We supply reception robots to integrators, who load their own software and place them in banks, clinics and showrooms. We need a wheeled humanoid greeter that drives a taught route, speaks, gestures and shows a touch screen on its chest.

1. Volume: 100 a year.
2. Size: with its arms down it passes a 1,000 mm clear opening. Base within 800 × 600 mm, height up to 1,700 mm.
3. Mass: 35 kg, for loading into a van.
4. Screen: it carries our touch computer, 440 × 200 × 22 mm, 1.7 kg, with a VESA 100 mount (M4) and 12 V, 25 W supply.
5. Driving: 0.8 m/s indoors on dry hard floors, 1:12 ramps, and edges up to 3 mm. It stops within 350 mm from full speed and never drives off a step.
6. Gestures: two arms of four powered axes each. They rise 100 degrees forward and 70 degrees sideways, with 0.2 kg in each hand. The head turns 75 degrees each way.
7. Power loss: a raised arm must not drop on a visitor.
8. Running time: 8 hours, then an overnight charge from our 5 A charger with its 16 mm four-contact plug. It must not drive while plugged in.
9. Stop: one button stops all motion while the screen stays on. With a flat battery, staff can push the robot away with 30 N.
10. Contact: a visitor leaning on a shoulder with 200 N does no damage.
11. Service: battery and arms are exchanged on site with hand tools.
12. Cost: price aim €12,000 each, with no more than €60,000 of tooling in total.

# The design

**What the lobby asks of it**

Three cases size the robot: driving and braking on a ramp, an arm held straight out with its 0.2 kg, and a 200 N lean on a shoulder. My mass estimate is 26.1 kg for the body, 5.4 for the wheel drives, 0.5 for the casters, 2.2 for the head and 5.6 for the arms. That makes 39.8 kg, over the target, so I use 40 kg for every load.

**A base that stays down and still grips**

Two driven wheels on one axle let the robot turn on the spot. Two casters on the centre line would be the cheapest support. In an 800 × 600 mm base they could stand 236 mm fore and aft, with the wheels 290 mm out. The nearest tipping edge would then lie 290 × 236 / 374 = 183 mm from the middle, against 236 mm with casters at the corners. I take four corner casters. In the smaller base that I choose, about 700 × 505 mm over its bumpers, they still keep that edge about 160 mm out when they trail inward, where two would leave about 135 mm.

Rigid wheels between four casters would hang in the air. At the foot of a 1:12 ramp, with casters 374 mm apart, the middle lifts 374 / 4 / 12 = 7.8 mm. So each drive swings 5 degrees on a bracket, which gives 120 × sin 5° = 10 mm each way. A 21 N/mm spring, 5.5 mm compressed, acts 52 mm from the pivot. It adds 21 × 5.5 × 52 / 120 = 50 N to the drive's own 26 N, so each wheel presses down with 76 N.

**Driving and stopping**

Each 60 W gearmotor gives 4 N m continuously at 120 rpm. On a 150 mm wheel that is 0.94 m/s and 53 N. A 1:12 ramp asks 40 × 9.81 / 12 = 33 N of the pair. The two front casters carry about 120 N and together need about 65 N to climb a 3 mm edge, and the tyres grip with 0.6 × 152 = 91 N.

Spring-applied brakes of 0.1 N m sit ahead of the 25:1 gearing and give 2 × 2.5 / 0.075 = 67 N, or 1.67 m/s². With 0.1 s of delay the robot stops from 0.8 m/s in 0.27 m on the level. Down a 1:12 ramp only 67 − 33 = 34 N are left, and from 0.8 m/s it would take about 0.46 m. So the control board needs a tilt sensor, not in the model yet, that holds the robot to 0.6 m/s downhill, to stop in 0.06 + 0.36 / 1.7 = 0.27 m. The sensor needs a gyro, since gathering speed at 1 m/s² looks like 5.8 degrees to a plain one, more than the ramp's 4.8. It feels a ramp only once the robot is on it, so the taught route must slow it before the top. Cliff sensors under the corners see too late for these speeds, so two more look down from a slot in the chest, 390 mm or more ahead of the casters. Full speed is allowed only with the arms down and both of these seeing floor. Otherwise the limit is 0.3 m/s on the level, and the corner sensors, 80 mm ahead of the front casters, see a step in time to stop in 0.03 + 0.09 / 3.3 = 0.057 m. Down a 1:12 ramp that speed would take 0.03 + 0.09 / 1.7 = 0.083 m, so there the limit is 0.2 m/s, to stop in 0.02 + 0.04 / 1.7 = 0.044 m.

**Shoulders and neck: one geared unit, three times**

I estimate that the raised arm asks 5.3 N m of the shoulder pitch and 3.8 N m of the abduction. A joint actuator of 6 N m continuous, mounted directly, would leave the pitch little margin, and the arm's cable would have to pass outside. I set the actuator beside a hollow shaft instead. A 44-tooth pinion drives an 80-tooth wheel, which gives 6 × 80 / 44 × 0.92 = 10 N m, and the cable runs through a 17 mm bore. At the 28 N m peak the tooth force is 28 / 0.040 = 700 N. On a 10 mm face of module 1 that is about 165 MPa, which 7075 carries with its yield of about 500. The raised arm's 5.3 N m gives about 31 MPa, against a fatigue strength of about 160. The pinion turns more often and is C45 steel.

The neck uses the same unit, so there is one housing and one gear pair to make. The abduction uses the actuator directly. Twist and elbow have 2 N m bus servos. The forearm asks about (0.6 × 0.14 + 0.2 × 0.286) × 9.81 = 1.4 N m.

**A skeleton under loose skins**

Load-bearing shells would have to be heavy, and they come off for service. So four 25 mm steel tubes with 1.2 mm walls stand on a 5 mm aluminium chassis plate and carry a folded aluminium yoke. Four welded gussets brace the yoke's legs. Its pilots are bored after welding, in one set-up, which holds the gears' 62 mm centre distance. Chest shells have 6.5 mm holes on M3 screws and float 1.75 mm each way, which takes up the frame's scatter.

**Tooling money picks the processes**

Base, hips, chest, head and screen housing need eight large forms. Even at €20,000 each, injection moulds would cost €160,000. I vacuum-form these shells in 3 mm ABS (2.5 mm for the screen housing) and trim them on a router, which asks for draft and open backs. Only the upper arm covers, 400 a year, and the collar halves, 200 a year, are moulded.

Mounts, and the rings and covers that carry loads or inserts, are printed in PA12. Unloaded covers and trims are printed in resin. Brackets are laser-cut and folded 5052 sheet with an inside bend radius of one thickness. Shafts, housings and spindles are turned. Actuators, servos, gearmotors, casters, battery and electronic modules are bought.

**Power, cables and the stop chain**

The battery holds 25.2 V × 26 Ah = 655 Wh, or 82 W on average over 8 hours. A relay and a soft start in series feed all drives. One contact of the stop button drops the relay, the other the soft start and the wheel brakes, while the computer keeps its own 12 V. The charger's plug must bridge two contacts, which hold the drives off. A knob releases the wheel brakes through Bowden cables.

Each arm has one bus cable, chained from servo to servo. It lies in a loose coil of one and a half turns at the twist.

**Putting it together and taking it apart**

Casters, frame and wheel drives go on the chassis plate first, then the base's front, battery, base's back, waist and electronics. The yoke follows with its three units, then chest front and screen. Each arm is built on the bench and screwed to its shaft's flange from outside. Rear panel, neck and head follow, and the chest back closes last.

For the battery, the base's back comes off with four screws. With the leads unplugged, one more screw frees tray, strap and pack, which slide out behind. For an arm, the chest back comes off to unplug the lead, then the shoulder cover and four flange screws.

**Check against the brief**

- Volume: the processes suit 100 a year.
- Size: met. 880 mm across the arms, base about 700 × 505 mm, height 1,515 mm.
- Mass: missed, at an estimated 40 kg against 35, and the larger base named below adds to it. I see no cheap cure; would a tail lift do for the buyer?
- Screen: met, on its VESA 100 threads, in a housing 497 × 207 mm inside, and a 12 V supply of 10 A, which carries about 7 A with the computer's 2.1.
- Driving: speed met on the level at 0.94 m/s, but missed downhill, where the limit is 0.6; the buyer must say whether that will do. By calculation, stopping is met at 0.27 m, on the level from 0.8 m/s and down a 1:12 ramp from 0.6. That is also less than the 390 mm at which a step is seen. Downhill both hold only if the tilt sensor is fitted and the taught route slows the robot before the top; otherwise it takes about 0.46 m there and misses both. Ramp, 3 mm edges and cliff sensing are to be tested.
- Gestures: met. The pitch turns 120 degrees about an axis that rises 15 degrees, which lifts the arm about 112 degrees forward. Sideways it reaches 76 degrees, as it hangs 4 degrees inward. The head turns 85 each way, and the estimated torques are under the continuous ratings. The hands are fixed blocks that cannot grip, so the 0.2 kg has to be strapped or stuck on, which the buyer has yet to accept.
- Power loss: the shoulder brakes hold the arm, with 9 N m against 3.8 at the abduction and 9 × 80 / 44 = 16 N m against 5.3 at the pitch. Twist and elbow have none, so a raised forearm sinks slowly, which is to be tested; for the forearm the need is missed. Both need brakes of 2 N m, the servos' own rating, to hold the estimated 1.4 yet yield to a hand.
- Running time: to be tested. Computer, face and released brakes can take 25 + 6 + 30 = 61 of the 82 W, so the drives' share must be worked out first. Charging takes 26 / 5 = 5.2 hours plus the final taper, so overnight is met. The drive lock is met only if the buyer's plug has that bridge.
- Stop: either of two contacts cuts all drives, and the screen stays on. A raised forearm may still sink slowly, so this is missed until those brakes are fitted. Pushing by hand should take about 20 N; to be tested.
- Lean: I estimate that the shoulder sinks 3 mm when pressed down with 200 N; to be tested. The yoke then sees up to 90 MPa, about the yield of 5052 beside a weld, so the stress at its gussets has to be calculated before release. A level lean of 200 N topples the robot, so that is missed.
- Service: met. Five screws free the battery and twelve an arm, all with hex keys.
- Cost: not costed, so neither the €12,000 nor the €60,000 of tooling is shown; parts and tools must be priced before release. Formed shells, printed mounts and the repeated geared unit serve it.

Some weak spots remain. A steady push of about 40 N from behind at screen height lifts the rear casters. A visitor's lean can exceed that, so the base must use its full 800 × 600 mm, with casters 236 mm out; wheel swing and cliff sensing must then be worked out again. Even so, they can trail 15 mm inward, and then 40 × 9.81 × 0.221 / 1.0 = 87 N at that height topples it. Standing 200 N at the shoulder, 1.09 m up, would take 200 × 1.09 / (9.81 × 0.221) = 101 kg, so the buyer must say which need gives way. The bumpers are thin switching edges with no travel to stop in, so reversing, turning on the spot and driving near obstacles are held to 0.1 m/s, or 0.2 J. The closing elbow has a soft lip, but can still press on a finger with up to about 47 N. Its servo then backs off, to be tested with a dummy finger.

**Next steps**

The model below lacks the larger base, the braked servos and the tilt sensor; all five steps hold up its release.

1. Redraw the chassis and measure its toppling push.
2. Find braked servos that fit, and add the tilt sensor.
3. Test the downhill stop and elbow pinch.
4. Ask the buyer about weight, lean, plug, hands and downhill speed.
5. Calculate the stress at the yoke's gussets and the drives' share of the battery, and price parts and tools.

design.py (build123d, millimetres) builds the pieces and their assembly, and ends with product, the parts list, where each made piece names the folder of its shop programs. Its other words: bodies: what moves as one, the first standing still; joins: how the copies of a body hold; joints: a tree, each at 0 in the pose drawn; stops: copies that meet at the end of a range; couples: gears, screws, belts and cables; rolls: how it runs on the floor; springs: their two ends; cables: drawn only; order: each copy with the way it comes from, and how far; show: about six seconds of the product at work; along: threaded on before the wire is fixed; yearly: how many are made in a year; spec: the ratings, loads, sizes and flows of such a product; drives: what moves each axis; tools: tool points with their payload. Part 1 of 4:

FILE: design.py
"""Wheeled humanoid reception robot: two driven wheels, a turning head and two arms of four axes each."""

import math
from functools import cache
from itertools import pairwise

from build123d import *


# Skins. Rows: height, half width, half depth, fullness (2 is an ellipse)
BASE = ((8, 324, 248, 4.6, 48), (60, 321, 245, 4.6, 49), (95, 309, 235, 4.2, 53), (130, 286, 219, 3.7, 54), (180, 245, 190, 3.2, 44),
        (230, 204, 159, 2.9, 27), (280, 171, 130, 2.7, 9), (305, 162, 119, 2.6, 3), (335, 157, 112, 2.6, 0))
HIP = ((320, 155, 112, 2.6), (400, 184, 128, 2.6), (460, 199, 136, 2.6), (520, 209, 141, 2.6), (580, 213, 143, 2.6), (630, 203, 139, 2.6),
       (670, 183, 128, 2.6), (704, 158, 111, 2.7), (716, 146, 103, 2.7))
CHEST = ((692, 160, 108, 3), (765, 197, 124, 3), (840, 227, 135, 3), (900, 243, 140, 3), (980, 253, 141, 3), (1040, 249, 137, 3), (1090, 238, 128, 3),
         (1130, 224, 113, 2.9), (1156, 205, 95, 2.7), (1171, 170, 79, 2.4), (1180, 115, 63, 2.2), (1185, 42, 40, 2))
WALL, DRAFT, SEAM, LAP = 3, 2, 0.5, 0.2  # shell wall, draft at the side seams, half the seam's gap, play in a lap
COVER, FLOOR_T, MOULD_DRAFT = 2.5, 3, 0.6  # wall and floor of the printed and moulded covers, and the least draft in a mould
SHUT_OFF = 4  # the lean of faces on which a mould's halves shut
BASE_Z, HIP_Z, CREASE_Z = (28, 322), (340, 670), 704
FLOAT_HOLE, SHELL_WASHER, KNEE_GAP = 6.5, (3.7, 11, 1), 1.5  # chest and hip shells float 1.75 each way on their screws, which takes up the frame's scatter
BUMPER_TOP, BUMPER_T, BUMPER_EDGE = 50, 5, 3
BUMPER_LEAD = 4.5  # the hole for the lead of its switching strip
TOE_TRIM = Plane((212, -182, 120), z_dir=(0.79, -0.56, -0.25))
TOE_TRIM_W, TOE_TRIM_T = 7, 1.5
KNEE_RING = (158, 114, 2.6)  # half width, half depth, fullness
WAIST_OPENING = (298, 200, 88)
SENSOR_SLOT = ((-136, 682), (0, 689), (136, 682))
SENSOR_SLOT_H, SLOT_BLEND = 14, 1.5
SONAR_X, PERSON_X, SONAR_FAN = (-76, 0, 76), 36, 15  # the outer sonars are turned outward
SONAR, PERSON = (16.4, 12), (10, 12)  # diameter and height of each on its board
SENSOR_BOARD, SENSOR_HOLES, SENSOR_BACK = (22, 20, 1.6), ((-8.5, -7.5), (8.5, 7.5)), 10  # and how far their faces lie behind the skin
BEZEL_X, BEZEL_Z, BEZEL_LUG = (-110, 0, 110), 668, 3  # the bezel's screws
CHEST_HEM = ((-200, 693), (0, 752), (200, 693))
BELLY_EDGE, BELLY_TOP = 86, 766  # the grey plates behind the hems
MIC_SLOT, MIC_Z, MIC_BACK, POCKET_WALL = (114, 16), 859, 112, 3
MIC, MIC_Y = (108, 14, 8), -120  # the microphone array lies under the slot's floor
# The depth sensor and two far cliff sensors look down out of this slot, where the chest overhangs and nothing stands in their way
DEPTH, DEPTH_EARS, DEPTH_TILT = (41, 23, 11), (58, 10, 2.5, 50), 30  # the ears' span, width, thickness and holes
DEPTH_SEAT = Pos(0, -129, 865.5) * Rot(90 + DEPTH_TILT, 0, 0)
RANGER, RANGER_CHIP, RANGER_SOCKET, RANGER_HOLES, RANGER_BEAM = (24, 10, 1.6), (5, 2.5, 1.5), (7, 4, 4), ((-9, 0), (9, 0)), 20  # a cliff sensor
FAR_AT, FAR_FAN, FAR_TILT = (46, -124, 874.5), 25, 50
COLLAR, COLLAR_Z, COLLAR_T, COLLAR_TOP = (166, 50), 1173, 2, 1190
COLLAR_BLEND = 1.5 * COLLAR_T  # the outer radius at the corner of its raised ring; inside it is one wall less
NECK_HOLE = 112
NECK = ((62, COLLAR_TOP), (65, 1206), (62, 1228), (50, 1246), (25, 1254))  # radius, height

# Head: an ellipsoid about the line through the ears
HEAD_Z, HEAD_A, HEAD_R = 1346, 235, 150
EAR_X, CROWN_Z = 202, 1470
CROWN, CROWN_TOP = (132, 84), 1515
VISOR, VISOR_Z, VISOR_T, VISOR_RIM = (156, 75, 2.6), 1344, 2.2, 100
THROAT = ((-86, 1196), (0, 1232), (86, 1196))
EAR_RING = ((77, 202.3), (75.5, 211), (72, 220), (68, 225))  # radius, distance from the middle of the head
EAR_CAP = ((66, 225.1), (63, 232), (52, 238), (30, 241), (10, 242))
EAR_WEB, EAR_SPIGOT, EAR_SCREW = 197, 180, 20

# Chest screen
SCREEN = Pos(0, -197, 999) * Rot(75, 0, 0)
HOUSING, HOUSING_DEPTH, HOUSING_WALL, HOUSING_DRAFT = (502, 212), 31, 2.5, 3
GLASS, GLASS_CORNER = (426, 191), 6
DISPLAY, CAMERA_D, CAMERA_UP = (390, 162), 5, 89
PANEL, PANEL_T, VESA = (440, 200), 22, 100  # touch computer with a VESA 100 mount
SCREEN_BACK = -HOUSING_WALL - PANEL_T
SCREEN_WINDOW, SCREEN_WINDOW_Z = (172, 152), 986

# Arms. The right arm is the left one turned half round, so both use the same pieces.
SHOULDER_X, SHOULDER_Z, SHOULDER_RISE = 237, 1090, 15
BALL_OUT, BALL_DOWN, BALL_R = 130, 63, 61  # the abduction axis, along and below the pitch axis
ARM_LEAN, ELBOW_BEND = 4, 2
TWIST_DOWN, ELBOW_DOWN, ELBOW_IN = 155, 194, 6
RING_R, RING_GAP = 72, 1
SHOULDER_COVER = ((1.5, 0, 72, 72), (22, 3, 71, 69), (50, 6, 66, 62), (78, 9, 60, 54), (110, 9, 50, 47), (142, 11, 38, 43), (164, 15, 29, 38),
                  (178, 19, 21, 29), (186, 22, 12, 15))  # along the axis, centre below it, half height, half depth
SHOULDER_TIP = Plane((-3, 0, 173), x_dir=(0, 1, 0), z_dir=(0.64, 0, 0.77))
UPPER_ARM = ((BALL_R, 0), (59.5, -55), (55, -108), (52, 1 - TWIST_DOWN))  # radius, height
ARM_SCREW, ARM_SCREW_Y, SPOT_D = (-12, 19), 50, 15
ARM_WINDOW_W, ARM_WINDOW, ARM_GAP = 42, (-72, 18), 2  # the window in the ball: width, and ends in degrees from its top; the gap round the arm
GUARD_W, GUARD_SPAN, GUARD_GAP, GUARD_T = 54, (-32, 48), 0.8, 2  # the shell that closes this window: width, and ends in degrees from the pitch axis
SLEEVE = ((-48, -10, 33, 22), (-41, -8, 44, 34), (-30, -4, 51, 45), (-15, -1, 55.5, 53.5), (0, 0, 56.5, 56.5), (13, 0, 55, 55), (26, 2, 52.5, 52.5),
          (ELBOW_DOWN - TWIST_DOWN, ELBOW_IN, 52, 52))  # height, centre, half width, half depth
FOREARM = ((61, 16), (62.5, 0), (63, -35), (60.5, -71), (56, -103))
SCOOP = ((-6, 16), (-17, 9), (-26, -5), (-36, -23), (-45, -43), (-55, -59), (-66, -67))  # deep enough for the whole range
LIP_W, LIP_START, LIP_LAP = 14, 0.33, (4, 1.5)  # the scoop's edge is soft from this share of its length on; the lap by which it is bonded
CUFF_RING_H = 13
CUFF = ((54.5, FOREARM[-1][1] - CUFF_RING_H), (50.5, -149), (44, -174), (34, -197))
WRIST_DOWN, WRIST_BLEND = 192, 6
HAND, HAND_WHITE, HAND_IN, HAND_CORNER = (122, 76, 94), 84, 8, 15
HAND_PLATE, HAND_PLATE_T, HAND_PLATE_DOWN = (52, 36), 1, 57
HAND_SCREW = (28, -32)
WRIST_SPIGOT, WRIST_BORE, CUFF_FLOOR = (54, 32, 40), (-24, 13), 8
PITCH_RANGE, ABDUCTION_RANGE, TWIST_RANGE, ELBOW_RANGE, NECK_RANGE = (-60, 120), (0, 80), (-90, 90), (-10, 100), (-85, 85)

# Chassis
PLATE_Z, PLATE_T, STEEL = 30, 5, 2
DECK_TOP = PLATE_Z + PLATE_T
WHEEL_D, WHEEL_W, TRACK = 150, 40, 440
WHEEL_SLOT = (195, 270)  # wide enough to draw a wheel off its shaft and drop it out below
MOTOR_FACE, MOTOR_SQUARE, MOTOR_L, MOTOR_OFFSET, MOTOR_HOLES, MOTOR_PILOT = 187, 80, 146, 15, 66.5, 34  # an 80 mm frame gearhead, its motor and brake
CASTER_AT, CASTER_H, CASTER_D, CASTER_TRAIL, CASTER_HOLE = ((190, -189), (160, 185)), 68, 50, 15, 86  # as far out as skirt and cliff sensors allow
BRIDGE_BOLTS = [(x, y) for x in (-66, 66) for y in (-13, 13)]
BATTERY, BATTERY_Y, STRAP_BOLT = (72, 190, 135), 45, 113  # set back, against the weight of the screen
STUD = (7, 4.1, 11)  # the shoulder screw under which tray and strap hook: shoulder, its length, head
PAD, PAD_SQUEEZED, PAD_Y = (30, 30, 3), 2, 72  # foam between strap and battery
WHEEL_DRIVER_AT = (0, -175)
DROP_AT, DROP_TILT = ((284, -216, 20), (253, 190, 145)), 20  # a cliff sensor under each corner, outboard of its caster: place and turn; it looks out, this much down
DROP_MOUNT, DROP_SCREWS, DROP_LEAD, DROP_HOLE, DROP_SUNK = (26, 23, 10.5), ((-8, 18), (8, 18)), (0, 10), 11, 3.2
AIR_HOLES = ((137, 5, 76, 96), (288, -146, 60, 52), (102, -136, 44, 44), (214, 120, 96, 44), (36, 201, 58, 44))  # on each side: place and size
BLOCK_SCREWS, BLOCK_Y = ((315, -95), (288, 55)), (-110, 70)

# Sprung wheel drives
# Each bracket trails from a pivot ahead of its wheel, so that braking lifts no caster, and swings 5 degrees, or 10 mm at the wheel, up and down
# Spring and drive press the wheel down with 76 N, and with 34 N at full droop. In pitch the springs give 240 N m/rad against gravity's 220
# Under braking the rear casters lift at 43 N m, where the brakes ask 38 and a slope of 1 in 6 asks 36
# The spring's bolt is screwed into the chassis and locked there by its nut; it sets the spring's length and clamps nothing
SWING, SWING_T, SWING_W, SWING_TOP, SWING_WEB = 5, 5, 50, 90, (-48, -134)
PIVOT_Y, PIVOT_Z, PIVOT_D, PIVOT_EAR = -120, 50, 10, 12
PIVOT_BLOCK, PIVOT_BUSH = (37.5, 30), (12, 10, 18, 1)  # length and square; the bush's seat, length, flange and its thickness
SPRING_Y, SPRING_WIRE, SPRING_D, SPRING_COILS, SPRING_FITTED, SPRING_FREE = -68, 3.5, 27, 5.5, 47, 52.5  # 21 N/mm
SPRING_CAP, SPRING_SLEEVE, SPRING_SLOT = (30, 3), 13, (19, 9)
SWING_X = MOTOR_FACE + SWING_T - SWING_W / 2

# Welded frame
TUBE, TUBE_WALL, BAR = 25, 1.2, 4
POST_X, POST_Y, FRAME_TOP = 70, 58, 1120
POST_Z = (DECK_TOP + BAR, FRAME_TOP - BAR)
POST_FACE = POST_Y + TUBE / 2
FOOT_BOLT, YOKE_BOLT, DECK_Z, DECK_WINDOW = 90, 35, 690, (96, 116, 12)
DECK_HOLE, FOOT_SLOT = (80, 40, 64), (76, 17)  # lightening: the deck's middle and size, and the foot's
WAIST_BOLTS = [(x, y) for x in (-118, 118) for y in (-12, 12)]
THIN, THICK = 2, 4  # aluminium sheet
YOKE_T, YOKE_W, YOKE_RIB = THICK, 133, (256, 26)  # the rib's length and height
YOKE_WING, YOKE_TIP = (-40, 32), (100, 24)  # along each leg from its shaft: where it is as wide as the ribs; its end, and its half width there
GUSSET_T, GUSSET_ROOT, WELD_LAND = 3, 72, 4
TRAY, TRAY_Z, TRAY_BOLT = (196, 270), 515, 120
BOARD, BOARD_UP, STANDOFF_H = (180, 80, 1.6), 68, 8
BOARD_HOLES = [(x, y) for x in (-85, 0, 85) for y in (-35, 35)]
BOARD_PLUGS = {**{name: (15 * k - 67.5, 26) for k, name in enumerate(("drop 5", "sonar 3", "person", "face", "stop button", "charger", "computer", "sonar 2", "sonar 1", "drop 6"))},
               **{name: (24 * k - 60, -26) for k, name in enumerate(("supply", "remote", "wheel driver", "servo bus", "relay", "soft start"))},
               **{name: (-82, 14 * k - 21) for k, name in enumerate(("left brake", "drop 3", "front bumper", "drop 1"))},
               **{name: (82, 14 * k - 21) for k, name in enumerate(("right brake", "drop 4", "rear bumper", "drop 2"))}}
EAR_T, SOCKET, SOCKET_PITCH = 4, (8, 14, 3), 10  # mounting ears and sockets of the bought modules
MODULES = {"Amplifier": ((60, 42, 22), ("supply", "left speaker", "right speaker", "audio")), "Stop relay": ((34, 32, 30), ("coil", "in", "out")),
           "Remote receiver": ((24, 40, 14), ("signal",)), "Converter": ((70, 54, 30), ("amplifier", "board", "computer", "plus", "minus")),
           "Terminal block": ((96, 44, 20), ("converter", "bus", "left arm", "right arm", "neck", "plus", "minus", "wheels minus", "wheels plus")),
           "Wheel driver": ((100, 64, 34), ("right motor", "plus", "minus", "bus", "left motor")), "Soft start": ((50, 36, 20), ("control", "out", "in")),
           "Battery fuses": ((34, 56, 24), ("logic", "drives", "in")), "Charge diode": ((24, 40, 16), ("socket", "battery"))}  # size, sockets
ON_TRAY = {"Amplifier": (-52, -5), "Stop relay": (-1, -5), "Soft start": (45, -5), "Remote receiver": (86, -8), "Converter": (-52, -80), "Terminal block": (46, -80)}
TRAY_WINDOWS = ((-42, BOARD_UP, 68, 52), (42, BOARD_UP, 68, 52), (-52, -80, 54, 40), (46, -80, 80, 30))  # place and size
ON_STRAP = {"Battery fuses": (0, 33), "Charge diode": (0, -45)}
REAR_PANEL_Y, REAR_PANEL_Z, REAR_BOLT_Z = 123, (808, 996), (830, 975)
REAR_WINDOW, CONTROLS_Z = (140, 68), 955
STOP_AT, SOCKET_AT, FUSE_AT = (0, CONTROLS_Z), (44, CONTROLS_Z + 15), (44, CONTROLS_Z - 15)
SWITCH_AT, RELEASE_AT = (-48, CONTROLS_Z + 18), (-48, CONTROLS_Z - 15)
REAR_CUTOUT = (84, 902, 44, 116)  # in each flank of the rear panel: place and size
SPEAKER, SPEAKER_X, SPEAKER_Z, SPEAKER_HOLES = 66, 40, 855, 53
SCREEN_BOLT_Z, SCREEN_LEG = (887, 1064), 62
FACE, FACE_Y, FACE_HOLES = (192, 96, 14), 102, (140, 70)
FACE_BOLTS = [(-50, -5), (50, -5)]

# Joint actuators of shoulders and neck
ACTUATOR_D, BRAKED_L, PLAIN_L = 57, 64, 46  # its length with and without a brake
ACTUATOR_PILOT, ACTUATOR_PCD, SOCKET_TURN, SOCKET_BACK = (40, 3), 50, 27, 32
OUTPUT_D, OUTPUT_H, OUTPUT_PCD, OUTPUT_SPIGOT, DOWEL = 36, 6, 28, (19, 3.5), 4
IDLER_FLANGE, IDLER_PCD = (32, 3), 22

# Bus servos of twist and elbow: length, width, depth, and the distance from the axis to the near end
SERVO = (58, 34, 44, 14)
HORN_D, HORN_H, HORN_PCD = 20, 3, 14

# Geared unit of both shoulders and the neck, measured from the yoke's outer face
UNIT_BACK = 85  # from the shoulder seam in to the yoke
MODULE, PINION_TEETH, WHEEL_TEETH, BACKLASH = 1, 44, 80, 0.08  # between its stops the actuator makes less than one turn, so its encoder is never in doubt
GEAR_CENTRES = MODULE * (PINION_TEETH + WHEEL_TEETH) / 2
B6800, B6805 = (10, 12.9, 19, 5), (25, 28.8, 37, 7)  # bore, inner ring, outside, width
K5, N7 = 0.01, 0.02  # a bearing's seat is this much over size on its shaft, and under size in its housing
SLIP, RELIEF = 0.04, 0.4  # a pilot or a gear's seat is this much under size, and the shaft between its bearings this much
UNIT_L, UNIT_D, UNIT_FLANGE, UNIT_PILOT, UNIT_PCD = 90, 44, (66, 6), (42, 3), 54
SHAFT_BORE, SHAFT_STEP, SHAFT_END, SHAFT_FLANGE, SHAFT_PCD, SHAFT_SPIGOT = 17, 28, -26, (43, 8), 33, (22, 2)  # every plug passes the bore
SHAFT_CENTRE = 1.5  # depth of the 60 degree mouths of its bore
SPACER = (25.2, 28)
PLATE_OUT, SHOULDER_PLATE_T = 92, 5  # the shoulder plate, from the shoulder seam
SHOULDER_FACE, NECK_FACE = UNIT_BACK + PLATE_OUT, 143  # the faces of the shafts' flanges
GEAR_HUB, GEAR_W, PINION_W = (28, 4), 10, 12
KEY, KEY_SEAT, KEY_Z = (6, 4, 16), 10, -12  # DIN 6885 low key, and the radius of its seat
GEAR_L = GEAR_W + 2 * GEAR_HUB[1]
GEAR_END = -UNIT_PILOT[1] - GEAR_L
STOP_TRACK, STOP_SWEEP = (11, 3.5), 184  # the track in the gear wheel for the stop screw's head: width, depth; its length in degrees
STOP_TURNS = (-sum(PITCH_RANGE) / 2, sum(PITCH_RANGE) / 2, 0)  # each housing is turned so that its stop screw stands in the middle of the range
POST_BOLT, RING_POST_L = 45, 80
CLAMP_Z, CLAMP_BOLT, TONGUE = 30, 21, (-38, 36)  # where the shoulder cover grips the shaft; the end and width of the plate's tongue

# Twist and elbow, measured from the abduction axis
BLOCK_X, BLOCK_W, BLOCK_H, BLOCK_TOP, BLOCK_LIP = (-24, 45), 48, 22, -100, (33, 2.5)
WING_W, LEDGE, CHEEK_BOLT, COVER_LUG, COVER_LUG_T = 32, 4, 9, (33, 19), 2
SPINDLE_FLANGE, SPINDLE_PCD, SPINDLE_NECK, SPINDLE_BORE, SPINDLE_FLOOR = (66, 6), 59, 28, 21, 7.5
SPINDLE_PILOT = (HORN_D + 0.05, 1.5)  # the recess that centres the servo on it
ELBOW_PLATE_T = 4
SPINDLE_Z = -ELBOW_DOWN + SERVO[0] - SERVO[3] + ELBOW_PLATE_T
SPINDLE_L = BLOCK_TOP - HORN_H - SPINDLE_Z
BEARING_Z = BLOCK_TOP - BLOCK_H + BLOCK_LIP[1]
LINK_W, LINK_BOLT, POST_L, POST_PLAY = 24, 6.5, 28, 0.2
FOREARM_END = FOREARM[-1][1]

CLEAR = {3: 3.4, 4: 4.5, 5: 5.5, 6: 6.6, 8: 9, 10: 11}  # clearance holes; tapped holes are drawn at their major diameter
PITCH = {3: 0.5, 4: 0.7, 5: 0.8, 6: 1, 8: 1.25}
TAPPING_PILOT, SMALL_PILOT, FINE_PILOT = 3.3, 2.3, 1.7  # pilots for 4.2, 2.9 and 2.2 tapping screws
CLINCH_HOLE = 4.2  # for self-clinching M3 standoffs
COUNTERSINK = {3: 6.8, 4: 9, 5: 11.3}
INSERT_HOLE = {3: 4, 4: 5}  # for heat-set inserts, which are drawn at the root of their knurl

UP, DOWN = (Align.CENTER, Align.CENTER, Align.MIN), (Align.CENTER, Align.CENTER, Align.MAX)
HERE, FLIP, FRONT, BACK = Location(), Rot(180, 0, 0), Rot(90, 0, 0), Rot(0, 0, 180) * Rot(90, 0, 0)
SIDES = (HERE, Rot(0, 0, 180))  # the robot's left, then its right
SHOULDER = Pos(SHOULDER_X, 0, SHOULDER_Z) * Rot(0, 90 - SHOULDER_RISE, 0)
UPPER = Pos((SHOULDER * Pos(BALL_DOWN, 0, BALL_OUT)).position) * Rot(0, ARM_LEAN, 0)
ELBOW = UPPER * Pos(-ELBOW_IN, 0, -ELBOW_DOWN)
FORE = ELBOW * Rot(0, ELBOW_BEND, 0)
WRIST = Pos(0, 0, -WRIST_DOWN) * Rot(0, -ARM_LEAN - ELBOW_BEND, 0)
PALM = FORE * WRIST * Pos(-HAND_IN, 0, 0)
NECK_UNIT = Pos(0, 0, FRAME_TOP + YOKE_T)
UNITS = (*(side * SHOULDER * Pos(0, 0, -UNIT_BACK) for side in SIDES), NECK_UNIT)
HEAD_SEAT = FRAME_TOP + YOKE_T + NECK_FACE
TRAY_FACE = Pos(0, POST_FACE + THIN, TRAY_Z) * BACK


# Patterns and plain features

def circle_of(diameter, count=4, start=45):
    return [(diameter / 2 * math.cos(a), diameter / 2 * math.sin(a)) for a in (math.radians(start + 360 * k / count) for k in range(count))]


def corners_of(width, height):
    return [(x * width / 2, y * height / 2) for x in (-1, 1) for y in (-1, 1)]


def spots(points, z=0, on=HERE):
    return [on * Pos(x, y, z) for x, y in points]


def from_below(points, z, on=HERE):
    return [place * FLIP for place in spots(points, z, on)]


def drill(d, depth, places):
    """Holes that go down from each place."""
    with Locations(*places):
        Cylinder(d / 2, depth, align=DOWN, mode=Mode.SUBTRACT)


def boss(d, height, places):
    """Round bosses that hang from each place."""
    with Locations(*places):
        Cylinder(d / 2, height, align=DOWN)


def countersink(d, depth, places):
    """Clearance holes for countersunk screws."""
    drill(CLEAR[d], depth, places)
    with Locations(*places):
        Cone(0, COUNTERSINK[d] / 2, COUNTERSINK[d] / 2, align=DOWN, mode=Mode.SUBTRACT)


def tap_blind(d, depth, places):
    """Blind threads, with the core drilled three pitches deeper."""
    core, deep = d - PITCH[d], depth + 3 * PITCH[d]
    drill(d, depth, places)
    drill(core, deep, places)
    with Locations(*(place * Pos(0, 0, -deep) * FLIP for place in places)):
        Cone(core / 2, 0, 0.3 * core, align=UP, mode=Mode.SUBTRACT)


def brick(x=(-600, 600), y=(-600, 600), z=(-600, 1600)):
    return Solid.make_box(x[1] - x[0], y[1] - y[0], z[1] - z[0], Plane((x[0], y[0], z[0])))


def half(side, z=(-600, 1600)):
    """All that lies before (side -1) or behind (side 1) the side seams."""
    return brick(y=sorted((side * SEAM, side * 300)), z=z)


def turned(*profile):
    """A solid of revolution about Z from (radius, height) corners."""
    return Solid.revolve(Face(Wire.make_polygon([(r, 0, z) for r, z in profile])), 360, Axis.Z)


def bulged(curve, wall=0):
    """A solid of revolution about Z under a smooth curve of (radius, height) points, or the room that a wall leaves in it."""
    edge = Edge.make_spline([Vector(r - wall, 0, z) for r, z in curve])
    ends = edge @ 1, edge @ 0
    back = Wire.make_polygon([ends[0], (0, 0, ends[0].Z), (0, 0, ends[1].Z), ends[1]], close=False)
    return Solid.revolve(Face(Wire([edge, *back.edges()])), 360, Axis.Z)


def folded(corners, sheet):
    """The section of a folded sheet round its middle line; each bend's inside radius is one thickness."""
    ways = [(Vector(b) - Vector(a)).normalized() for a, b in pairwise(corners)]
    lefts = [Vector(-way.Y, way.X) for way in ways]
    mitres = [lefts[0], *((p + q) / (1 + p.dot(q)) for p, q in pairwise(lefts)), lefts[-1]]
    turns = [math.copysign(1, a.cross(b).Z) for a, b in pairwise(ways)]
    faces = [[Vector(corner) + mitre * (side * sheet / 2) for corner, mitre in zip(corners, mitres)] for side in (-1, 1)]
    with BuildSketch() as section:
        Polygon(*faces[0], *faces[1][::-1], align=None)
        for side, face in zip((-1, 1), faces):
            for corner, turn in zip(face[1:], turns):
                fillet(section.vertices().sort_by_distance(corner)[0], sheet * (1.5 - side * turn / 2))
    return section.sketch


def oval(half_width, half_height, fullness):
    turns = [k * math.pi / 24 for k in range(48)]
    reach = [(abs(math.cos(t)) ** fullness + abs(math.sin(t)) ** fullness) ** (-1 / fullness) for t in turns]
    return Face(Wire([Edge.make_spline([(half_width * r * math.cos(t), half_height * r * math.sin(t)) for t, r in zip(turns, reach)], periodic=True)]))


def under_arch(points):
    """All that lies under an arc through three (x, z) points, from front to back."""
    with BuildPart() as part:
        with BuildSketch(Plane.XZ):
            with BuildLine():
                ThreePointArc(*points)
                Polyline(points[2], *((x, z - 100) for x, z in points[::-2]), points[0])
            make_face()
        extrude(amount=200, both=True)
    return part.part


# Sculpted surfaces

@cache
def blend(rows, share):
    """The row at a share of the way along a curve that passes through the given rows and never overshoots them."""
    steps = [math.dist(a[:2], b[:2]) for a, b in pairwise(rows)]
    rates = [[(v - u) / h for u, v in zip(a, b)] for (a, b), h in zip(pairwise(rows), steps)]
    slopes = [rates[0], *([2 * p * q / (p + q) if p * q > 0 else 0 for p, q in zip(a, b)] for a, b in pairwise(rates)), rates[-1]]
    s, k = share * sum(steps), 0
    while k < len(steps) - 1 and s > steps[k]:
        s, k = s - steps[k], k + 1
    t, h = s / steps[k], steps[k]
    return [(1 + 2 * t) * (1 - t) ** 2 * a + t * (1 - t) ** 2 * h * p + t * t * (3 - 2 * t) * b + t * t * (t - 1) * h * q
            for a, b, p, q in zip(rows[k], rows[k + 1], slopes[k], slopes[k + 1])]


def on_skin(rows, share, angle, side):
    """A point of the front (side -1) or back (side 1) of a skin, at an angle round from its left seam, and its outward normal."""
    def point(share, angle):
        z, wide, deep, full, *spread = blend(rows, share)
        c, s = math.cos(math.radians(angle)), math.sin(math.radians(angle))
        r = (abs(c) ** full + max(s, 0) ** full) ** (-1 / full)
        lean = side * spread[0] if spread else deep * math.tan(math.radians(DRAFT))
        return Vector((wide - lean * r * s) * r * c, side * deep * r * s, z)

    across, along = point(share, angle + 0.1) - point(share, angle - 0.1), point(share + 0.01, angle) - point(share - 0.01, angle)
    return point(share, angle), across.cross(along).normalized() * side


def share_at(rows, z):
    low, high = 0, 1
    for _ in range(30):
        middle = (low + high) / 2
        low, high = (middle, high) if blend(rows, middle)[0] < z else (low, middle)
    return low


def seat(rows, z, angle, side):
    """A place on a skin, with Z square to it."""
    point, normal = on_skin(rows, share_at(rows, z), angle, side)
    return Plane(point, z_dir=normal).location


@cache
def skin(rows, depth=0, side=0):
    """The solid that lies a depth under a skin: whole, or one half that runs on a little past the seam."""
    count, wires = 3 * len(rows) - 4, []
    angles = [-12 + 204 * k / 28 if side else 180 * k / 28 for k in range(29)]
    for k in range(count + 1):
        halves = [[p - n * depth for p, n in (on_skin(rows, k / count, a, s) for a in angles)] for s in ((side,) if side else (-1, 1))]
        if k in (0, count):
            level = halves[0][7].Z
            halves = [[Vector(p.X, p.Y, level) for p in points] for points in halves]
        if not side:
            for end in (0, -1):
                halves[0][end] = halves[1][end] = (halves[0][end] + halves[1][end]) / 2
        edges = [Edge.make_spline(points, parameters=list(range(29))) for points in (halves[0], halves[-1][::-1])]
        wires.append(Wire([edges[0], Edge.make_line(halves[0][-1], halves[0][0]) if side else edges[1]]))
    return Solid.make_loft(wires)


def between(outer, inner):
    """The wall between two lofts along Z, one inside the other, open at both ends."""
    faces = [face for solid in (outer, inner) for face in solid.faces().filter_by(GeomType.BSPLINE)]
    for end in (0, -1):
        rims = [solid.faces().filter_by(GeomType.PLANE).sort_by(Axis.Z)[end].edges().sort_by(Axis.Y) for solid in (outer, inner)]
        faces += [Face.make_surface_from_curves(a, b) for a, b in zip(*rims)]
    return Solid(Shell(faces))


def layer(rows, outer, inner, within):
    """What lies between two depths under a skin, within a solid."""
    return between(skin(rows, outer), skin(rows, inner)) & within


@cache
def limb(rows, wall=0):
    """A smooth solid along Z through ellipses (height, centre, half width, half depth), or the room that a wall leaves in it."""
    wires = []
    for k in range(15):
        before, (z, centre, wide, deep), after = (blend(rows, k / 14 + step) for step in (-0.02, 0, 0.02))
        rise, drift, widen, deepen = (b - a for a, b in zip(before, after))
        far, near, across = (wall * math.hypot(1, slope / rise) for slope in (drift + widen, drift - widen, deepen))
        ring = [(centre + (near - far) / 2 + (wide - (near + far) / 2) * x, (deep - across) * y, z) for x, y in circle_of(2, 16, 0)]
        wires.append(Wire([Edge.make_spline(ring, periodic=True, parameters=list(range(17)))]))
    return Solid.make_loft(wires)


@cache
def skull(depth=0):
    """The head's ellipsoid about Z, a depth under its skin."""
    with BuildPart() as part:
        with BuildSketch(Plane.YZ):
            Ellipse(HEAD_R - depth, HEAD_A - depth)
            split(bisect_by=Plane.YZ)
        revolve(axis=Axis.Z)
    return part.part


def head(depth=0, side=-1):
    return Pos(0, 0, HEAD_Z) * Rot(0, 90, 0) * Rot(0, 0, 90 - 90 * side) * skull(depth)


def ear_seat(angle):
    """A screw's place on the head near an ear, about the ear's own axis."""
    along = (EAR_SPIGOT + EAR_X) / 2 - 2
    radius = HEAD_R * math.sqrt(1 - (along / HEAD_A) ** 2)
    return Rot(0, 0, angle) * Plane((radius, 0, along), z_dir=(radius / HEAD_R**2, 0, along / HEAD_A**2)).location


# Screws through the shells, along the side seams and behind the screen
EARS = [Pos(0, 0, HEAD_Z) * Rot(0, way * 90, 0) for way in (1, -1)]
EAR_SEATS = [ear_seat(angle) for angle in (55, 125)]
KNEE_SEATS, WAIST_SEATS = ([seat(HIP, z, angle, side) for side in (-1, 1) for angle in (7, 173)] for z in (351, 661))
HEM_SEATS = [seat(CHEST, 724, angle, side) for side, turn in ((-1, 10), (1, 36)) for angle in (turn, 180 - turn)]
BASE_SEATS = [seat(BASE, 311, angle, side) for side in (-1, 1) for angle in (7, 173)]
SKIRT_SEATS = [seat(BASE, 58, angle, 1) for angle in (6, 174)]
LEAD_SEATS = [seat(BASE, DECK_TOP + 8, 80, -1), seat(BASE, DECK_TOP + 8, 95, 1)]
RING_SEATS = [seat(CHEST, 1036, angle, side) for side in (-1, 1) for angle in (31, 149)]


def insert_bosses(seats):
    """Bosses under a shell for M3 inserts."""
    boss(10, 7, [place * Pos(0, 0, -WALL - 2 * LAP) for place in seats])
    drill(INSERT_HOLE[3], WALL + 9, seats)


# Body shells

def make_base_shell(side):
    """Split at the sides, so that the back comes off for the battery and the wheel drives"""
    with BuildPart() as part:
        add(layer(BASE, 0, WALL, half(side, BASE_Z)))
        drill(CLEAR[3], 8, [place * Pos(0, 0, 2) for place in BASE_SEATS + SKIRT_SEATS if place.position.Y * side > 0])
        drill(BUMPER_LEAD, 8, [LEAD_SEATS[side > 0] * Pos(0, 0, 2)])
    return part.part


def make_bumper(side):
    with BuildPart() as part:
        add(layer(BASE, -BUMPER_T, -LAP / 2, Pos(0, 2 * SEAM * side) * half(side, (BASE_Z[0] - 2, BUMPER_TOP))))
        fillet(part.faces().sort_by(Axis.Z)[-1].edges().sort_by(SortBy.LENGTH)[-1], BUMPER_EDGE)
    return part.part


def make_toe_trim(side):
    with BuildPart() as part:
        strip = TOE_TRIM.location * brick(z=(-TOE_TRIM_W / 2, TOE_TRIM_W / 2)) & half(-1, (BUMPER_TOP + 0.5, 220))
        add(layer(BASE, -LAP / 2 - TOE_TRIM_T, -LAP / 2, strip))
        if side < 0:
            mirror(about=Plane.YZ, mode=Mode.REPLACE)
    return part.part


def make_shell_block(side):
    """Bonded into the base's front and screwed to the chassis from below; the base's back is screwed to it"""
    with BuildPart() as part:
        with BuildSketch(Plane.XY.offset(DECK_TOP)):
            Polygon(*((x - 8, y) for (x, _), y in zip(BLOCK_SCREWS, BLOCK_Y)), (400, BLOCK_Y[1]), (400, BLOCK_Y[0]), align=None)
        extrude(amount=31, dir=(0, 0, 1))
        add(skin(BASE, WALL + LAP), mode=Mode.INTERSECT)
        add(skin(BASE, 2 * WALL + LAP) & brick(z=(DECK_TOP + 4, 100)), mode=Mode.SUBTRACT)
        seats = spots(BLOCK_SCREWS, DECK_TOP + 9)
        boss(12, 9, seats)
        drill(INSERT_HOLE[4], 9, seats)
        insert_bosses(SKIRT_SEATS[:1])
        if side < 0:
            mirror(about=Plane.YZ, mode=Mode.REPLACE)
    return part.part


def make_knee_ring():
    """The blue ring: a spigot and two lugs for the base shells below, a lip and two lugs for the hip shells above."""
    wide, deep, full = KNEE_RING
    low, high = BASE_Z[1] + LAP / 2, HIP_Z[0] - KNEE_GAP
    with BuildPart() as part:
        for bottom, top, outer, inner in ((low, high, 0, 6.5), (low - 8, low, 4, 6)):
            extrude(Pos(0, 0, bottom) * (oval(wide - outer, deep - outer, full) - oval(wide - inner, deep - inner, full)), top - bottom)
        add(layer(HIP, WALL + LAP, WALL + 3, brick(z=(high - 1, high + 6)).fuse(brick(y=(-25, 25), z=(high, high + 22)))))
        add(layer(BASE, WALL + LAP, WALL + 3.5, brick(y=(-20, 20), z=(low - 19, low + 1))))
        insert_bosses(KNEE_SEATS + BASE_SEATS)
    return part.part


def make_hip_shell():
    with BuildPart() as part:
        add(layer(HIP, 0, WALL, half(-1, HIP_Z)))
        drill(CLEAR[3], 8, [place * Pos(0, 0, 2) for place in WAIST_SEATS[:2]])
        drill(FLOAT_HOLE, 8, [place * Pos(0, 0, 2) for place in KNEE_SEATS[:2]])
    return part.part


def sensor_slot(grow):
    with BuildPart() as part:
        with BuildSketch(Plane.XZ.offset(40)):
            SlotArc(Edge.make_three_point_arc(*SENSOR_SLOT), SENSOR_SLOT_H + 2 * grow)
        extrude(amount=120)
    return part.part


def hip_front(x, z):
    _, wide, deep, full = blend(HIP, share_at(HIP, z))
    return -round(deep * (1 - abs(x / wide) ** full) ** (1 / full))


def sensor_place(x):
    """Each sensor looks level out of the slot, turned further outward the farther it is from the middle."""
    z = SENSOR_SLOT[1][1] + (SENSOR_SLOT[0][1] - SENSOR_SLOT[1][1]) * (x / SENSOR_SLOT[0][0]) ** 2
    return Pos(x, hip_front(x, z), z) * Rot(0, 0, SONAR_FAN * x / SONAR_X[-1]) * FRONT * Pos(0, 0, -SENSOR_BACK)


WAIST_SENSORS = [*((sensor_place(x), SONAR) for x in SONAR_X), (sensor_place(PERSON_X), PERSON)]
BEZEL_SEATS = [Pos(x, hip_front(x, BEZEL_Z) + 15, BEZEL_Z) * BACK for x in BEZEL_X]


def make_waist():
    """The dark waist carries the hip and chest shells on its lips, and is bolted to the frame's deck."""
    seam, lip = HIP_Z[1] + SEAM, WALL + LAP
    with BuildPart() as part:
        add(brick(z=(seam, CREASE_Z)) & skin(HIP))
        add(brick(z=(seam - 17, seam)) & skin(HIP, lip))
        add(brick(z=(seam + 3, CREASE_Z - 2)) & skin(HIP, COVER), mode=Mode.SUBTRACT)
        add(brick(z=(seam - 20, seam + 3)) & skin(HIP, lip + 2), mode=Mode.SUBTRACT)
        add(brick(y=(0.3 - BELLY_EDGE, BELLY_EDGE - 0.3), z=(CREASE_Z - 1, 731)) & skin(CHEST, lip))
        add(brick(z=(CREASE_Z + 1, 800)) & skin(CHEST, lip + 2), mode=Mode.SUBTRACT)
        with BuildSketch(Plane.XY.offset(CREASE_Z - 4)):
            RectangleRounded(*WAIST_OPENING)
        extrude(amount=8, mode=Mode.SUBTRACT)
        for side in SIDES:
            add(side * brick((106, 200), (-22, 22), (DECK_Z + STEEL, CREASE_Z - 3)) & skin(HIP, 1))
        drill(CLEAR[3], 20, spots(WAIST_BOLTS, CREASE_Z))
        add(sensor_slot(0), mode=Mode.SUBTRACT)
        fillet(max((wire for face in part.faces() for wire in face.inner_wires() if wire.center().Y < -80), key=lambda wire: wire.length).edges(), SLOT_BLEND)
        add([place * Solid.make_cylinder(4, 15, Plane((0, 0, -15))) & skin(HIP, lip + 1) for place in BEZEL_SEATS])
        drill(SMALL_PILOT, 8, BEZEL_SEATS)
        insert_bosses(WAIST_SEATS + HEM_SEATS)
    return part.part


def make_belly_plate():
    with BuildPart() as part:
        add(layer(CHEST, WALL + LAP, WALL + LAP + VISOR_T, brick(y=(-200, -BELLY_EDGE), z=(CREASE_Z + 0.3, BELLY_TOP))))
    return part.part


def make_sensor_bezel():
    """Closes the slot from inside. Each sensor's board is screwed to a pad, which aims it; three lugs are screwed to the waist."""
    (wide, high, _), low = SENSOR_BOARD, HIP_Z[1] + 5
    with BuildPart() as part:
        add(sensor_slot(3) & brick(z=(low, CREASE_Z - 5)))
        add(skin(HIP, COVER + 2.7), mode=Mode.SUBTRACT)
        for place, (_, length) in WAIST_SENSORS:
            add(place * brick((-wide / 2 - 1, wide / 2 + 1), (-high / 2 - 1, high / 2 + 1), (-length, SENSOR_BACK)))
        for place in BEZEL_SEATS:
            add([place * brick((-5, 5), (low - BEZEL_Z, low - BEZEL_Z + 4), (-15, BEZEL_LUG)), place * brick((-5, 5), (-5, low - BEZEL_Z + 1), (0, BEZEL_LUG))])
        add(skin(HIP, COVER + LAP), mode=Mode.INTERSECT)
        for place, (d, length) in WAIST_SENSORS:
            bore, mouth = d / 2 + 0.15, min(d, SENSOR_SLOT_H - 1) / 2
            add(place * turned((0, -length), (bore + 0.5, -length), (bore, 0.5 - length), (bore, LAP), (mouth, LAP), (mouth, 15), (0, 15)), mode=Mode.SUBTRACT)
            drill(SMALL_PILOT, 9, from_below(SENSOR_HOLES, -length, place))
        drill(CLEAR[3], BEZEL_LUG, [place * Pos(0, 0, BEZEL_LUG) for place in BEZEL_SEATS])
    return part.part


def speaker_holes():
    ring = [(0, 0), *circle_of(20, 6, 0), *circle_of(40, 12, 0)]
    return [(side * SPEAKER_X + x, SPEAKER_Z + z) for side in (-1, 1) for x, z in ring]


CHEST_WINDOWS = {-1: [(SCREEN_WINDOW, SCREEN_WINDOW_Z, 10), (MIC_SLOT, MIC_Z, 3.5)], 1: [(REAR_WINDOW, CONTROLS_Z, 10)]}  # size, height, corner radius
SPEAKER_HOLE = 5


def make_chest_shell(side):
    with BuildPart() as part:
        add(layer(CHEST, 0, WALL, half(side, (CREASE_Z, 1200))))
        add(under_arch(CHEST_HEM), mode=Mode.SUBTRACT)
        drill(2 * (RING_R + RING_GAP), 50, [turn * SHOULDER * Pos(0, 0, 10) for turn in SIDES])
        drill(NECK_HOLE, 40, [Pos(0, 0, 1200)])
        with BuildSketch(Plane.XZ):
            for size, z, radius in CHEST_WINDOWS[side]:
                with Locations((0, z)):
                    RectangleRounded(*size, radius)
            if side > 0:
                with Locations(*speaker_holes()):
                    Circle(SPEAKER_HOLE / 2)
        extrude(amount=-side * 200, mode=Mode.SUBTRACT)
        drill(FLOAT_HOLE, 8, [place * Pos(0, 0, 2) for place in HEM_SEATS + RING_SEATS if place.position.Y * side > 0])
    return part.part


FAR_SEATS = [Pos(side * FAR_AT[0], *FAR_AT[1:]) * Rot(0, 0, side * FAR_FAN) * Rot(90 + FAR_TILT, 0, 0) for side in (1, -1)]
DEPTH_SCREWS, DEPTH_PAD = ((-DEPTH_EARS[3] / 2, 0), (DEPTH_EARS[3] / 2, 0)), DEPTH[2] - DEPTH_EARS[2]
DEPTH_PILOT, PILOT_FLOOR = 7.5, 1.5  # the depth of these screws' blind pilots, and the wall behind them
MIC_SEAT = Pos(0, MIC_Y, MIC_Z - MIC_SLOT[1] / 2 - POCKET_WALL) * FLIP


def make_microphone_pocket():
    """Bonded behind the slot. The microphones listen through its floor; the depth sensor and the far cliff sensors are screwed to pads in its roof."""
    (wide, high, _), (span, ear_w, *_), (board_w, board_h, _) = DEPTH, DEPTH_EARS, RANGER
    with BuildPart() as part:
        with BuildSketch(Plane.XZ.offset(MIC_BACK)):
            with Locations((0, MIC_Z)):
                RectangleRounded(MIC_SLOT[0] + 2 * POCKET_WALL + 4, MIC_SLOT[1] + 2 * POCKET_WALL, 4)
        extrude(amount=40)
        add(brick((-MIC_SLOT[0] / 2 - 5, MIC_SLOT[0] / 2 + 5), (-140, -129), (MIC_Z - 18, MIC_Z + 22)))
        with BuildSketch(Plane.XZ.offset(MIC_BACK + POCKET_WALL)):
            with Locations((0, MIC_Z)):
                RectangleRounded(*MIC_SLOT, 3.5)
        extrude(amount=40, mode=Mode.SUBTRACT)
        add(DEPTH_SEAT * brick((-span / 2, span / 2), (-ear_w / 2, high / 2 + 2), (-DEPTH_PAD, DEPTH_PILOT + PILOT_FLOOR - DEPTH_PAD)))
        add([place * brick((-board_w / 2, board_w / 2), (-board_h / 2, board_h / 2 + 2), (0, 6)) for place in FAR_SEATS])
        add(skin(CHEST, WALL + LAP, -1), mode=Mode.INTERSECT)
        add([DEPTH_SEAT * brick((-wide / 2 - LAP, wide / 2 + LAP), (-high / 2 - LAP, high / 2 + LAP), (-40, 6)),
             DEPTH_SEAT * brick((-span / 2 - 1, span / 2 + 1), (-ear_w / 2 - 1, ear_w / 2 + 1), (-40, -DEPTH_PAD))], mode=Mode.SUBTRACT)
        drill(SMALL_PILOT, DEPTH_PILOT, from_below(DEPTH_SCREWS, -DEPTH_PAD, DEPTH_SEAT))
        for place in FAR_SEATS:
            add([place * brick((-board_w / 2 - 0.5, board_w / 2 + 0.5), (-board_h / 2 - 0.5, board_h / 2 + 0.5), (-20, 0)),
                 place * turned((0, 0), (3.5, 0), (3.5 + 16 * math.tan(math.radians(RANGER_BEAM / 2)), 16), (0, 16))], mode=Mode.SUBTRACT)
            drill(FINE_PILOT, 6, from_below(RANGER_HOLES, 0, place))
        drill(3, POCKET_WALL, spots([(x, 0) for x in (-42, -14, 14, 42)], on=MIC_SEAT))
    return part.part


def collar_ring(wall):
    """The collar's raised ring under the neck, with draft, or the room that a wall leaves in it."""
    top, radius = COLLAR_TOP - SEAM, NECK[0][0] + 1
    with BuildPart() as part:
        add(turned((0, top - 20), (radius + 1 - wall, top - 20), (radius - wall, top - wall), (0, top - wall)))
        fillet(part.edges().filter_by(GeomType.CIRCLE).sort_by(Axis.Z)[-1], COLLAR_BLEND - wall)
    return part.part


def make_collar():
    """One half, bonded to its chest shell, with which it slides out from under the neck."""
    with BuildPart() as part:
        with BuildSketch(Plane.XZ):
            with Locations((0, COLLAR_Z)):
                Ellipse(*COLLAR)
        extrude(amount=160, both=True)
        add(skin(CHEST, -LAP - COLLAR_T), mode=Mode.INTERSECT)
        add(collar_ring(0))
        add(collar_ring(COLLAR_T), mode=Mode.SUBTRACT)
        drill(NECK_HOLE - 2, 5, [Pos(0, 0, COLLAR_TOP)])
        add(skin(CHEST, -LAP), mode=Mode.SUBTRACT)
        add(half(-1), mode=Mode.INTERSECT)
    return part.part


def make_neck():
    """Its shoulder covers the collar's opening; two hollow posts screw it to the yoke."""
    floor, top = FRAME_TOP + YOKE_T, NECK[-1][1]
    posts = [(0, -POST_BOLT), (0, POST_BOLT)]
    with BuildPart() as part:
        add(bulged(NECK))
        boss(NECK_HOLE - 4, 12, [Pos(0, 0, COLLAR_TOP)])
        add(bulged([(r - 2.3, z - 1.5) for r, z in NECK[1:]]), mode=Mode.SUBTRACT)
        add(turned((0, 1170), (52, 1170), (52, 1193), (60, 1193), (NECK[1][0] - 2.3, NECK[1][1] - 1.5), (0, NECK[1][1] - 1.5)), mode=Mode.SUBTRACT)
        for x, y in posts:
            add(Solid.make_cylinder(6.5, top - floor, Plane((x, y, floor))) & bulged([(r - 1, z - 0.5) for r, z in ((62, floor - 10), (62, 1170), *NECK[1:])]))
        drill(8.6, top - floor - 4, spots(posts, top))
        drill(CLEAR[4], 4, spots(posts, floor + 4))
        drill(2 * NECK[-1][0] + 2, 15, [Pos(0, 0, top + 5)])
    return part.part


# Head

def make_head_shell(side):
    with BuildPart() as part:
        add(brick((-EAR_X, EAR_X), sorted((side * SEAM, side * 200)), (1100, CROWN_Z)))
        add(head(0, side), mode=Mode.INTERSECT)
        add(head(WALL, side), mode=Mode.SUBTRACT)
        add(under_arch(THROAT), mode=Mode.SUBTRACT)
        if side < 0:
            extrude(Pos(0, 0, VISOR_Z) * FRONT * oval(*VISOR), 200, dir=(0, -1, 0), mode=Mode.SUBTRACT)
        else:
            drill(CLEAR[3], 8, [ear * place * Pos(0, 0, 2) for ear in EARS for place in EAR_SEATS])
    return part.part


def make_visor():
    with BuildPart() as part:
        add(brick(y=(-200, -VISOR_RIM)))
        add(head(WALL + LAP), mode=Mode.INTERSECT)
        add(head(WALL + LAP + VISOR_T), mode=Mode.SUBTRACT)
    return part.part


def crown_dome(depth):
    rise, sunk = CROWN_TOP - CROWN_Z, 12
    swell = 1 / math.sqrt(1 - (sunk / (rise + sunk)) ** 2)
    turns = [math.radians(a) for a in (0, 12, 24, 36, 48, 59, 69, 78, 85)]
    rings = [(CROWN[0] * swell - depth, CROWN[1] * swell - depth, (rise + sunk - depth) * math.sin(t), math.cos(t)) for t in turns]
    return Solid.make_loft([Wire([Edge.make_ellipse(a * f, b * f, Plane((0, 0, z - sunk)))]) for a, b, z, f in rings])


def make_crown():
    with BuildPart() as part:
        add(crown_dome(0) & brick(z=(0, 100)))
        add(crown_dome(VISOR_T), mode=Mode.SUBTRACT)
    return part.part


def make_ear_ring():
    """The blue ring of an ear; its spigot carries both head shells."""
    rim, face, bore = EAR_RING[0][1], EAR_RING[-1][1], EAR_CAP[0][0] - 2
    with BuildPart() as part:
        add(bulged(EAR_RING))
        add(skull(WALL + LAP) & brick(z=(EAR_SPIGOT, rim)))
        add(skull(WALL + LAP + 2) & brick(z=(EAR_SPIGOT - 1, EAR_WEB)), mode=Mode.SUBTRACT)
        add(turned((0, EAR_WEB + 3), (70, EAR_WEB + 3), (70, rim + 2), (74, rim + 2), (72, rim + 12), (bore + 2, face - 2), (bore, face - 2), (bore, face), (0, face)),
            mode=Mode.SUBTRACT)
        drill(CLEAR[3], 3, spots([(-EAR_SCREW, 0), (EAR_SCREW, 0)], EAR_WEB + 3))
        drill(44, 3, spots(circle_of(88), EAR_WEB + 3))
        insert_bosses(EAR_SEATS)
    return part.part


def make_ear_cap():
    (radius, face), tip, posts = EAR_CAP[0], EAR_CAP[-1][1], [(-EAR_SCREW, 0), (EAR_SCREW, 0)]
    with BuildPart() as part:
        add(bulged(EAR_CAP))
        boss(2 * radius - 4.3, 2.1, [Pos(0, 0, face)])
        add(bulged([(r - 4 * (k < 2) - 1, z - 2) for k, (r, z) in enumerate(EAR_CAP)]), mode=Mode.SUBTRACT)
        drill(2 * radius - 10, 2, [Pos(0, 0, face - 1)])
        boss(10, tip - EAR_WEB - 4.5, spots(posts, tip - 1.5))
        drill(INSERT_HOLE[3], 8, from_below(posts, EAR_WEB + 3))
    return part.part


HEAD_BRACKET_W = 50

HEAD_BRACKET = [(side * x, z) for side in (-1, 1) for x, z in ((EAR_WEB - THICK / 2, HEAD_Z + 30), (EAR_WEB - THICK / 2, 1305), (150, HEAD_SEAT + THICK / 2))[::-side]]


def make_head_bracket():
    with BuildPart() as part:
        extrude(Plane.XZ * folded(HEAD_BRACKET, THICK), HEAD_BRACKET_W / 2, both=True)
        top = HEAD_SEAT + THICK
        drill(SHAFT_SPIGOT[0] + 0.3, THICK, [Pos(0, 0, top)])
        drill(CLEAR[4], THICK, spots(circle_of(SHAFT_PCD), top))
        drill(DOWEL + 0.1, THICK, [Pos(-SHAFT_PCD / 2, 0, top)])
        drill(4, THICK, spots(FACE_BOLTS, top))
        drill(28, THICK, spots([(side * x, 0) for side in (-1, 1) for x in (82, 120)], top))
        drill(CLEAR[3], THICK, [ear * Pos(x, 0, EAR_WEB) for ear in EARS for x in (-EAR_SCREW, EAR_SCREW)])
    return part.part


FACE_BRACKET = [(10, HEAD_SEAT + THICK + THIN / 2), (THIN / 2 - FACE_Y, HEAD_SEAT + THICK + THIN / 2), (THIN / 2 - FACE_Y, VISOR_Z + 44)]
FACE_SEAT = Pos(0, -FACE_Y, VISOR_Z) * FRONT


def make_face_bracket():
    with BuildPart() as part:
        extrude(Plane.YZ * folded(FACE_BRACKET, THIN), 78, both=True)
        with BuildSketch(Plane.XY.offset(HEAD_SEAT)):
            RectangleRounded(70, 150, 8)
        extrude(amount=10, mode=Mode.SUBTRACT)
        with BuildSketch(Plane(FACE_SEAT)):
            RectangleRounded(110, 60, 8)
        extrude(amount=-THIN, mode=Mode.SUBTRACT)
        drill(CLEAR[4], THIN, spots(FACE_BOLTS, HEAD_SEAT + THICK + THIN))
        drill(CLEAR[3], THIN, spots(corners_of(*FACE_HOLES), on=FACE_SEAT))
    return part.part


# Chest screen

def housing_form(depth, deep=HOUSING_DEPTH):
    """The screen housing's body, a depth under its skin."""
    with BuildPart() as part:
        spread = 2 * deep * math.tan(math.radians(HOUSING_DRAFT))
        with BuildSketch(Plane.XY.offset(-deep)):
            RectangleRounded(HOUSING[0] + spread - 2 * depth, HOUSING[1] + spread - 2 * depth, 9 + spread / 2 - depth)
        extrude(amount=deep - depth, taper=HOUSING_DRAFT)
        fillet(part.faces().sort_by(Axis.Z)[-1].edges(), 5.5 - depth)
    return part.part


def housing_side(z):
    return HOUSING[0] / 2 - z * math.tan(math.radians(HOUSING_DRAFT))


HOUSING_SEATS = [side * Pos(housing_side(-HOUSING_DEPTH / 2), y, -HOUSING_DEPTH / 2) * Rot(0, 90 - HOUSING_DRAFT, 0) for side in SIDES for y in (-65, 65)]


def make_screen_housing():
    with BuildPart() as part:
        add(housing_form(0))
        add(housing_form(HOUSING_WALL), mode=Mode.SUBTRACT)
        with BuildSketch():
            RectangleRounded(*GLASS, GLASS_CORNER)
        extrude(amount=-HOUSING_WALL, mode=Mode.SUBTRACT)
        drill(CLEAR[3], HOUSING_WALL + 1, HOUSING_SEATS)
    return part.part


SCREEN_PLATE = [(side * (housing_side(z) - HOUSING_WALL - 0.1 - THIN / 2), z) for side in (-1, 1) for z in (-7, SCREEN_BACK - THIN / 2)[::-side]]


def make_screen_plate():
    with BuildPart() as part:
        extrude(Plane.XZ * folded(SCREEN_PLATE, THIN), PANEL[1] / 2 - 3, both=True)
        drill(CLEAR[4], THIN, spots(corners_of(VESA, VESA), SCREEN_BACK))
        with BuildSketch(Plane.XY.offset(SCREEN_BACK)):
            RectangleRounded(70, 50, 8)
            with Locations((-150, 0), (150, 0)):
                with GridLocations(16, 0, 9, 1):
                    SlotOverall(170, 12, rotation=90)
        extrude(amount=-THIN, mode=Mode.SUBTRACT)
        drill(SMALL_PILOT, 8, HOUSING_SEATS)
    return part.part


def screen_leg(up, reach):
    """From the screen's back, square to it, to a flange on the front uprights."""
    root, way = (SCREEN * Pos(0, up, SCREEN_BACK - 1.5 * THIN)).position, Plane(SCREEN).z_dir
    foot = root + way * ((-POST_FACE - THIN / 2 - root.Y) / way.Y)
    return [(root.Y, root.Z), (foot.Y, foot.Z), (foot.Y, reach)]


SCREEN_BRACKET = screen_leg(-SCREEN_LEG, SCREEN_BOLT_Z[0] - 8)[::-1] + screen_leg(SCREEN_LEG, SCREEN_BOLT_Z[1] + 8)
SCREEN_BOLTS = [Pos(x, -POST_FACE - THIN, z) * FRONT for x in (-POST_X, POST_X) for z in SCREEN_BOLT_Z]


def make_screen_bracket():
    with BuildPart() as part:
        extrude(Plane.YZ * folded(SCREEN_BRACKET, THIN), POST_X + 10, both=True)
        drill(CLEAR[4], THIN, spots(corners_of(VESA, VESA), SCREEN_BACK - THIN, SCREEN) + SCREEN_BOLTS)
        with BuildSketch(Plane(SCREEN).offset(SCREEN_BACK - THIN)):
            RectangleRounded(70, 50, 8)
        extrude(amount=-THIN, mode=Mode.SUBTRACT)
        with BuildSketch(Plane(SCREEN * Pos(0, 0, SCREEN_BACK - 42) * FRONT)):
            with Locations((-37, 0), (37, 0)):
                RectangleRounded(56, 44, 8)
        extrude(amount=SCREEN_LEG + THIN, both=True, mode=Mode.SUBTRACT)
    return part.part


# Chassis and frame

CASTERS = [Pos(side * x, y, 0) for x, y in CASTER_AT for side in (1, -1)]
FOOT_BOLTS = corners_of(2 * POST_X, 2 * FOOT_BOLT)
STUD_AT, STRAP_SCREW_AT = (0, BATTERY_Y - STRAP_BOLT), (0, BATTERY_Y + STRAP_BOLT)
DRIVER_SEAT = Pos(*WHEEL_DRIVER_AT, DECK_TOP)
DROP_MOUNTS = [Pos(side * x, y, PLATE_Z) * Rot(0, 0, side * turn) for x, y, turn in DROP_AT for side in (1, -1)]
DROP_SEAT = Pos(0, 0, -RANGER[1] / 2 - 0.6) * Rot(90 + DROP_TILT, 0, 0)
DROP_SEATS = [mount * DROP_SEAT for mount in DROP_MOUNTS]
PIVOTS = [Pos(side * SWING_X, PIVOT_Y, PIVOT_Z) for side in (1, -1)]
PIVOT_SCREWS, PIVOT_THREAD = corners_of(24, 20), 8.5
SPRING_AT = [(side * SWING_X, SPRING_Y) for side in (1, -1)]


def module_ears(name):
    return [(0, side * (MODULES[name][0][1] / 2 + 5)) for side in (-1, 1)]


def module_sockets(name):
    """The floor of each socket, by what plugs into it."""
    (width, _, height), sockets = MODULES[name]
    pitch = max(SOCKET_PITCH, (width - 8) // len(sockets))
    return {socket: Pos(pitch * (k - (len(sockets) - 1) / 2), 0, height - SOCKET[2]) for k, socket in enumerate(sockets)}


def under_pivots():
    return [place for pivot in PIVOTS for place in from_below(PIVOT_SCREWS, PLATE_Z - PIVOT_Z, pivot)]


def make_chassis_plate():
    rim = [p - n * 6 for p, n in (on_skin(BASE, share_at(BASE, DECK_TOP), a if side > 0 else 180 - a, side) for side in (1, -1) for a in range(0, 180, 6))]
    with BuildPart() as part:
        with BuildSketch(Plane.XY.offset(PLATE_Z)):
            with BuildLine():
                for k in range(0, len(rim), 2):
                    ThreePointArc(*((p.X, p.Y) for p in (rim + rim)[k:k + 3]))
            make_face()
            with Locations(*((side * sum(WHEEL_SLOT) / 2, 0) for side in (-1, 1))):
                RectangleRounded(WHEEL_SLOT[1] - WHEEL_SLOT[0], WHEEL_D + 8, 6, mode=Mode.SUBTRACT)
            for x, y, *size in AIR_HOLES:
                with Locations((x, y), (-x, y)):
                    RectangleRounded(*size, 16, mode=Mode.SUBTRACT)
        extrude(amount=PLATE_T)
        drill(CASTER_HOLE, PLATE_T, [caster * Pos(0, 0, DECK_TOP) for caster in CASTERS])
        drill(DROP_HOLE, PLATE_T, [mount * Pos(*DROP_LEAD, PLATE_T) for mount in DROP_MOUNTS])
        drill(CLEAR[8], PLATE_T, spots(FOOT_BOLTS, DECK_TOP))
        drill(CLEAR[4], PLATE_T, spots([(side * x, y) for side in (-1, 1) for x, y in BLOCK_SCREWS], DECK_TOP))
        countersink(5, PLATE_T, under_pivots())
        drill(8, PLATE_T, spots(SPRING_AT, DECK_TOP))
        drill(5, PLATE_T, spots([STUD_AT, STRAP_SCREW_AT], DECK_TOP) + [p for caster in CASTERS for p in spots(BRIDGE_BOLTS, DECK_TOP, caster)])
        drill(3, PLATE_T, spots(module_ears("Wheel driver"), on=DRIVER_SEAT) + [p for mount in DROP_MOUNTS for p in spots(DROP_SCREWS, PLATE_T, mount)])
    return part.part
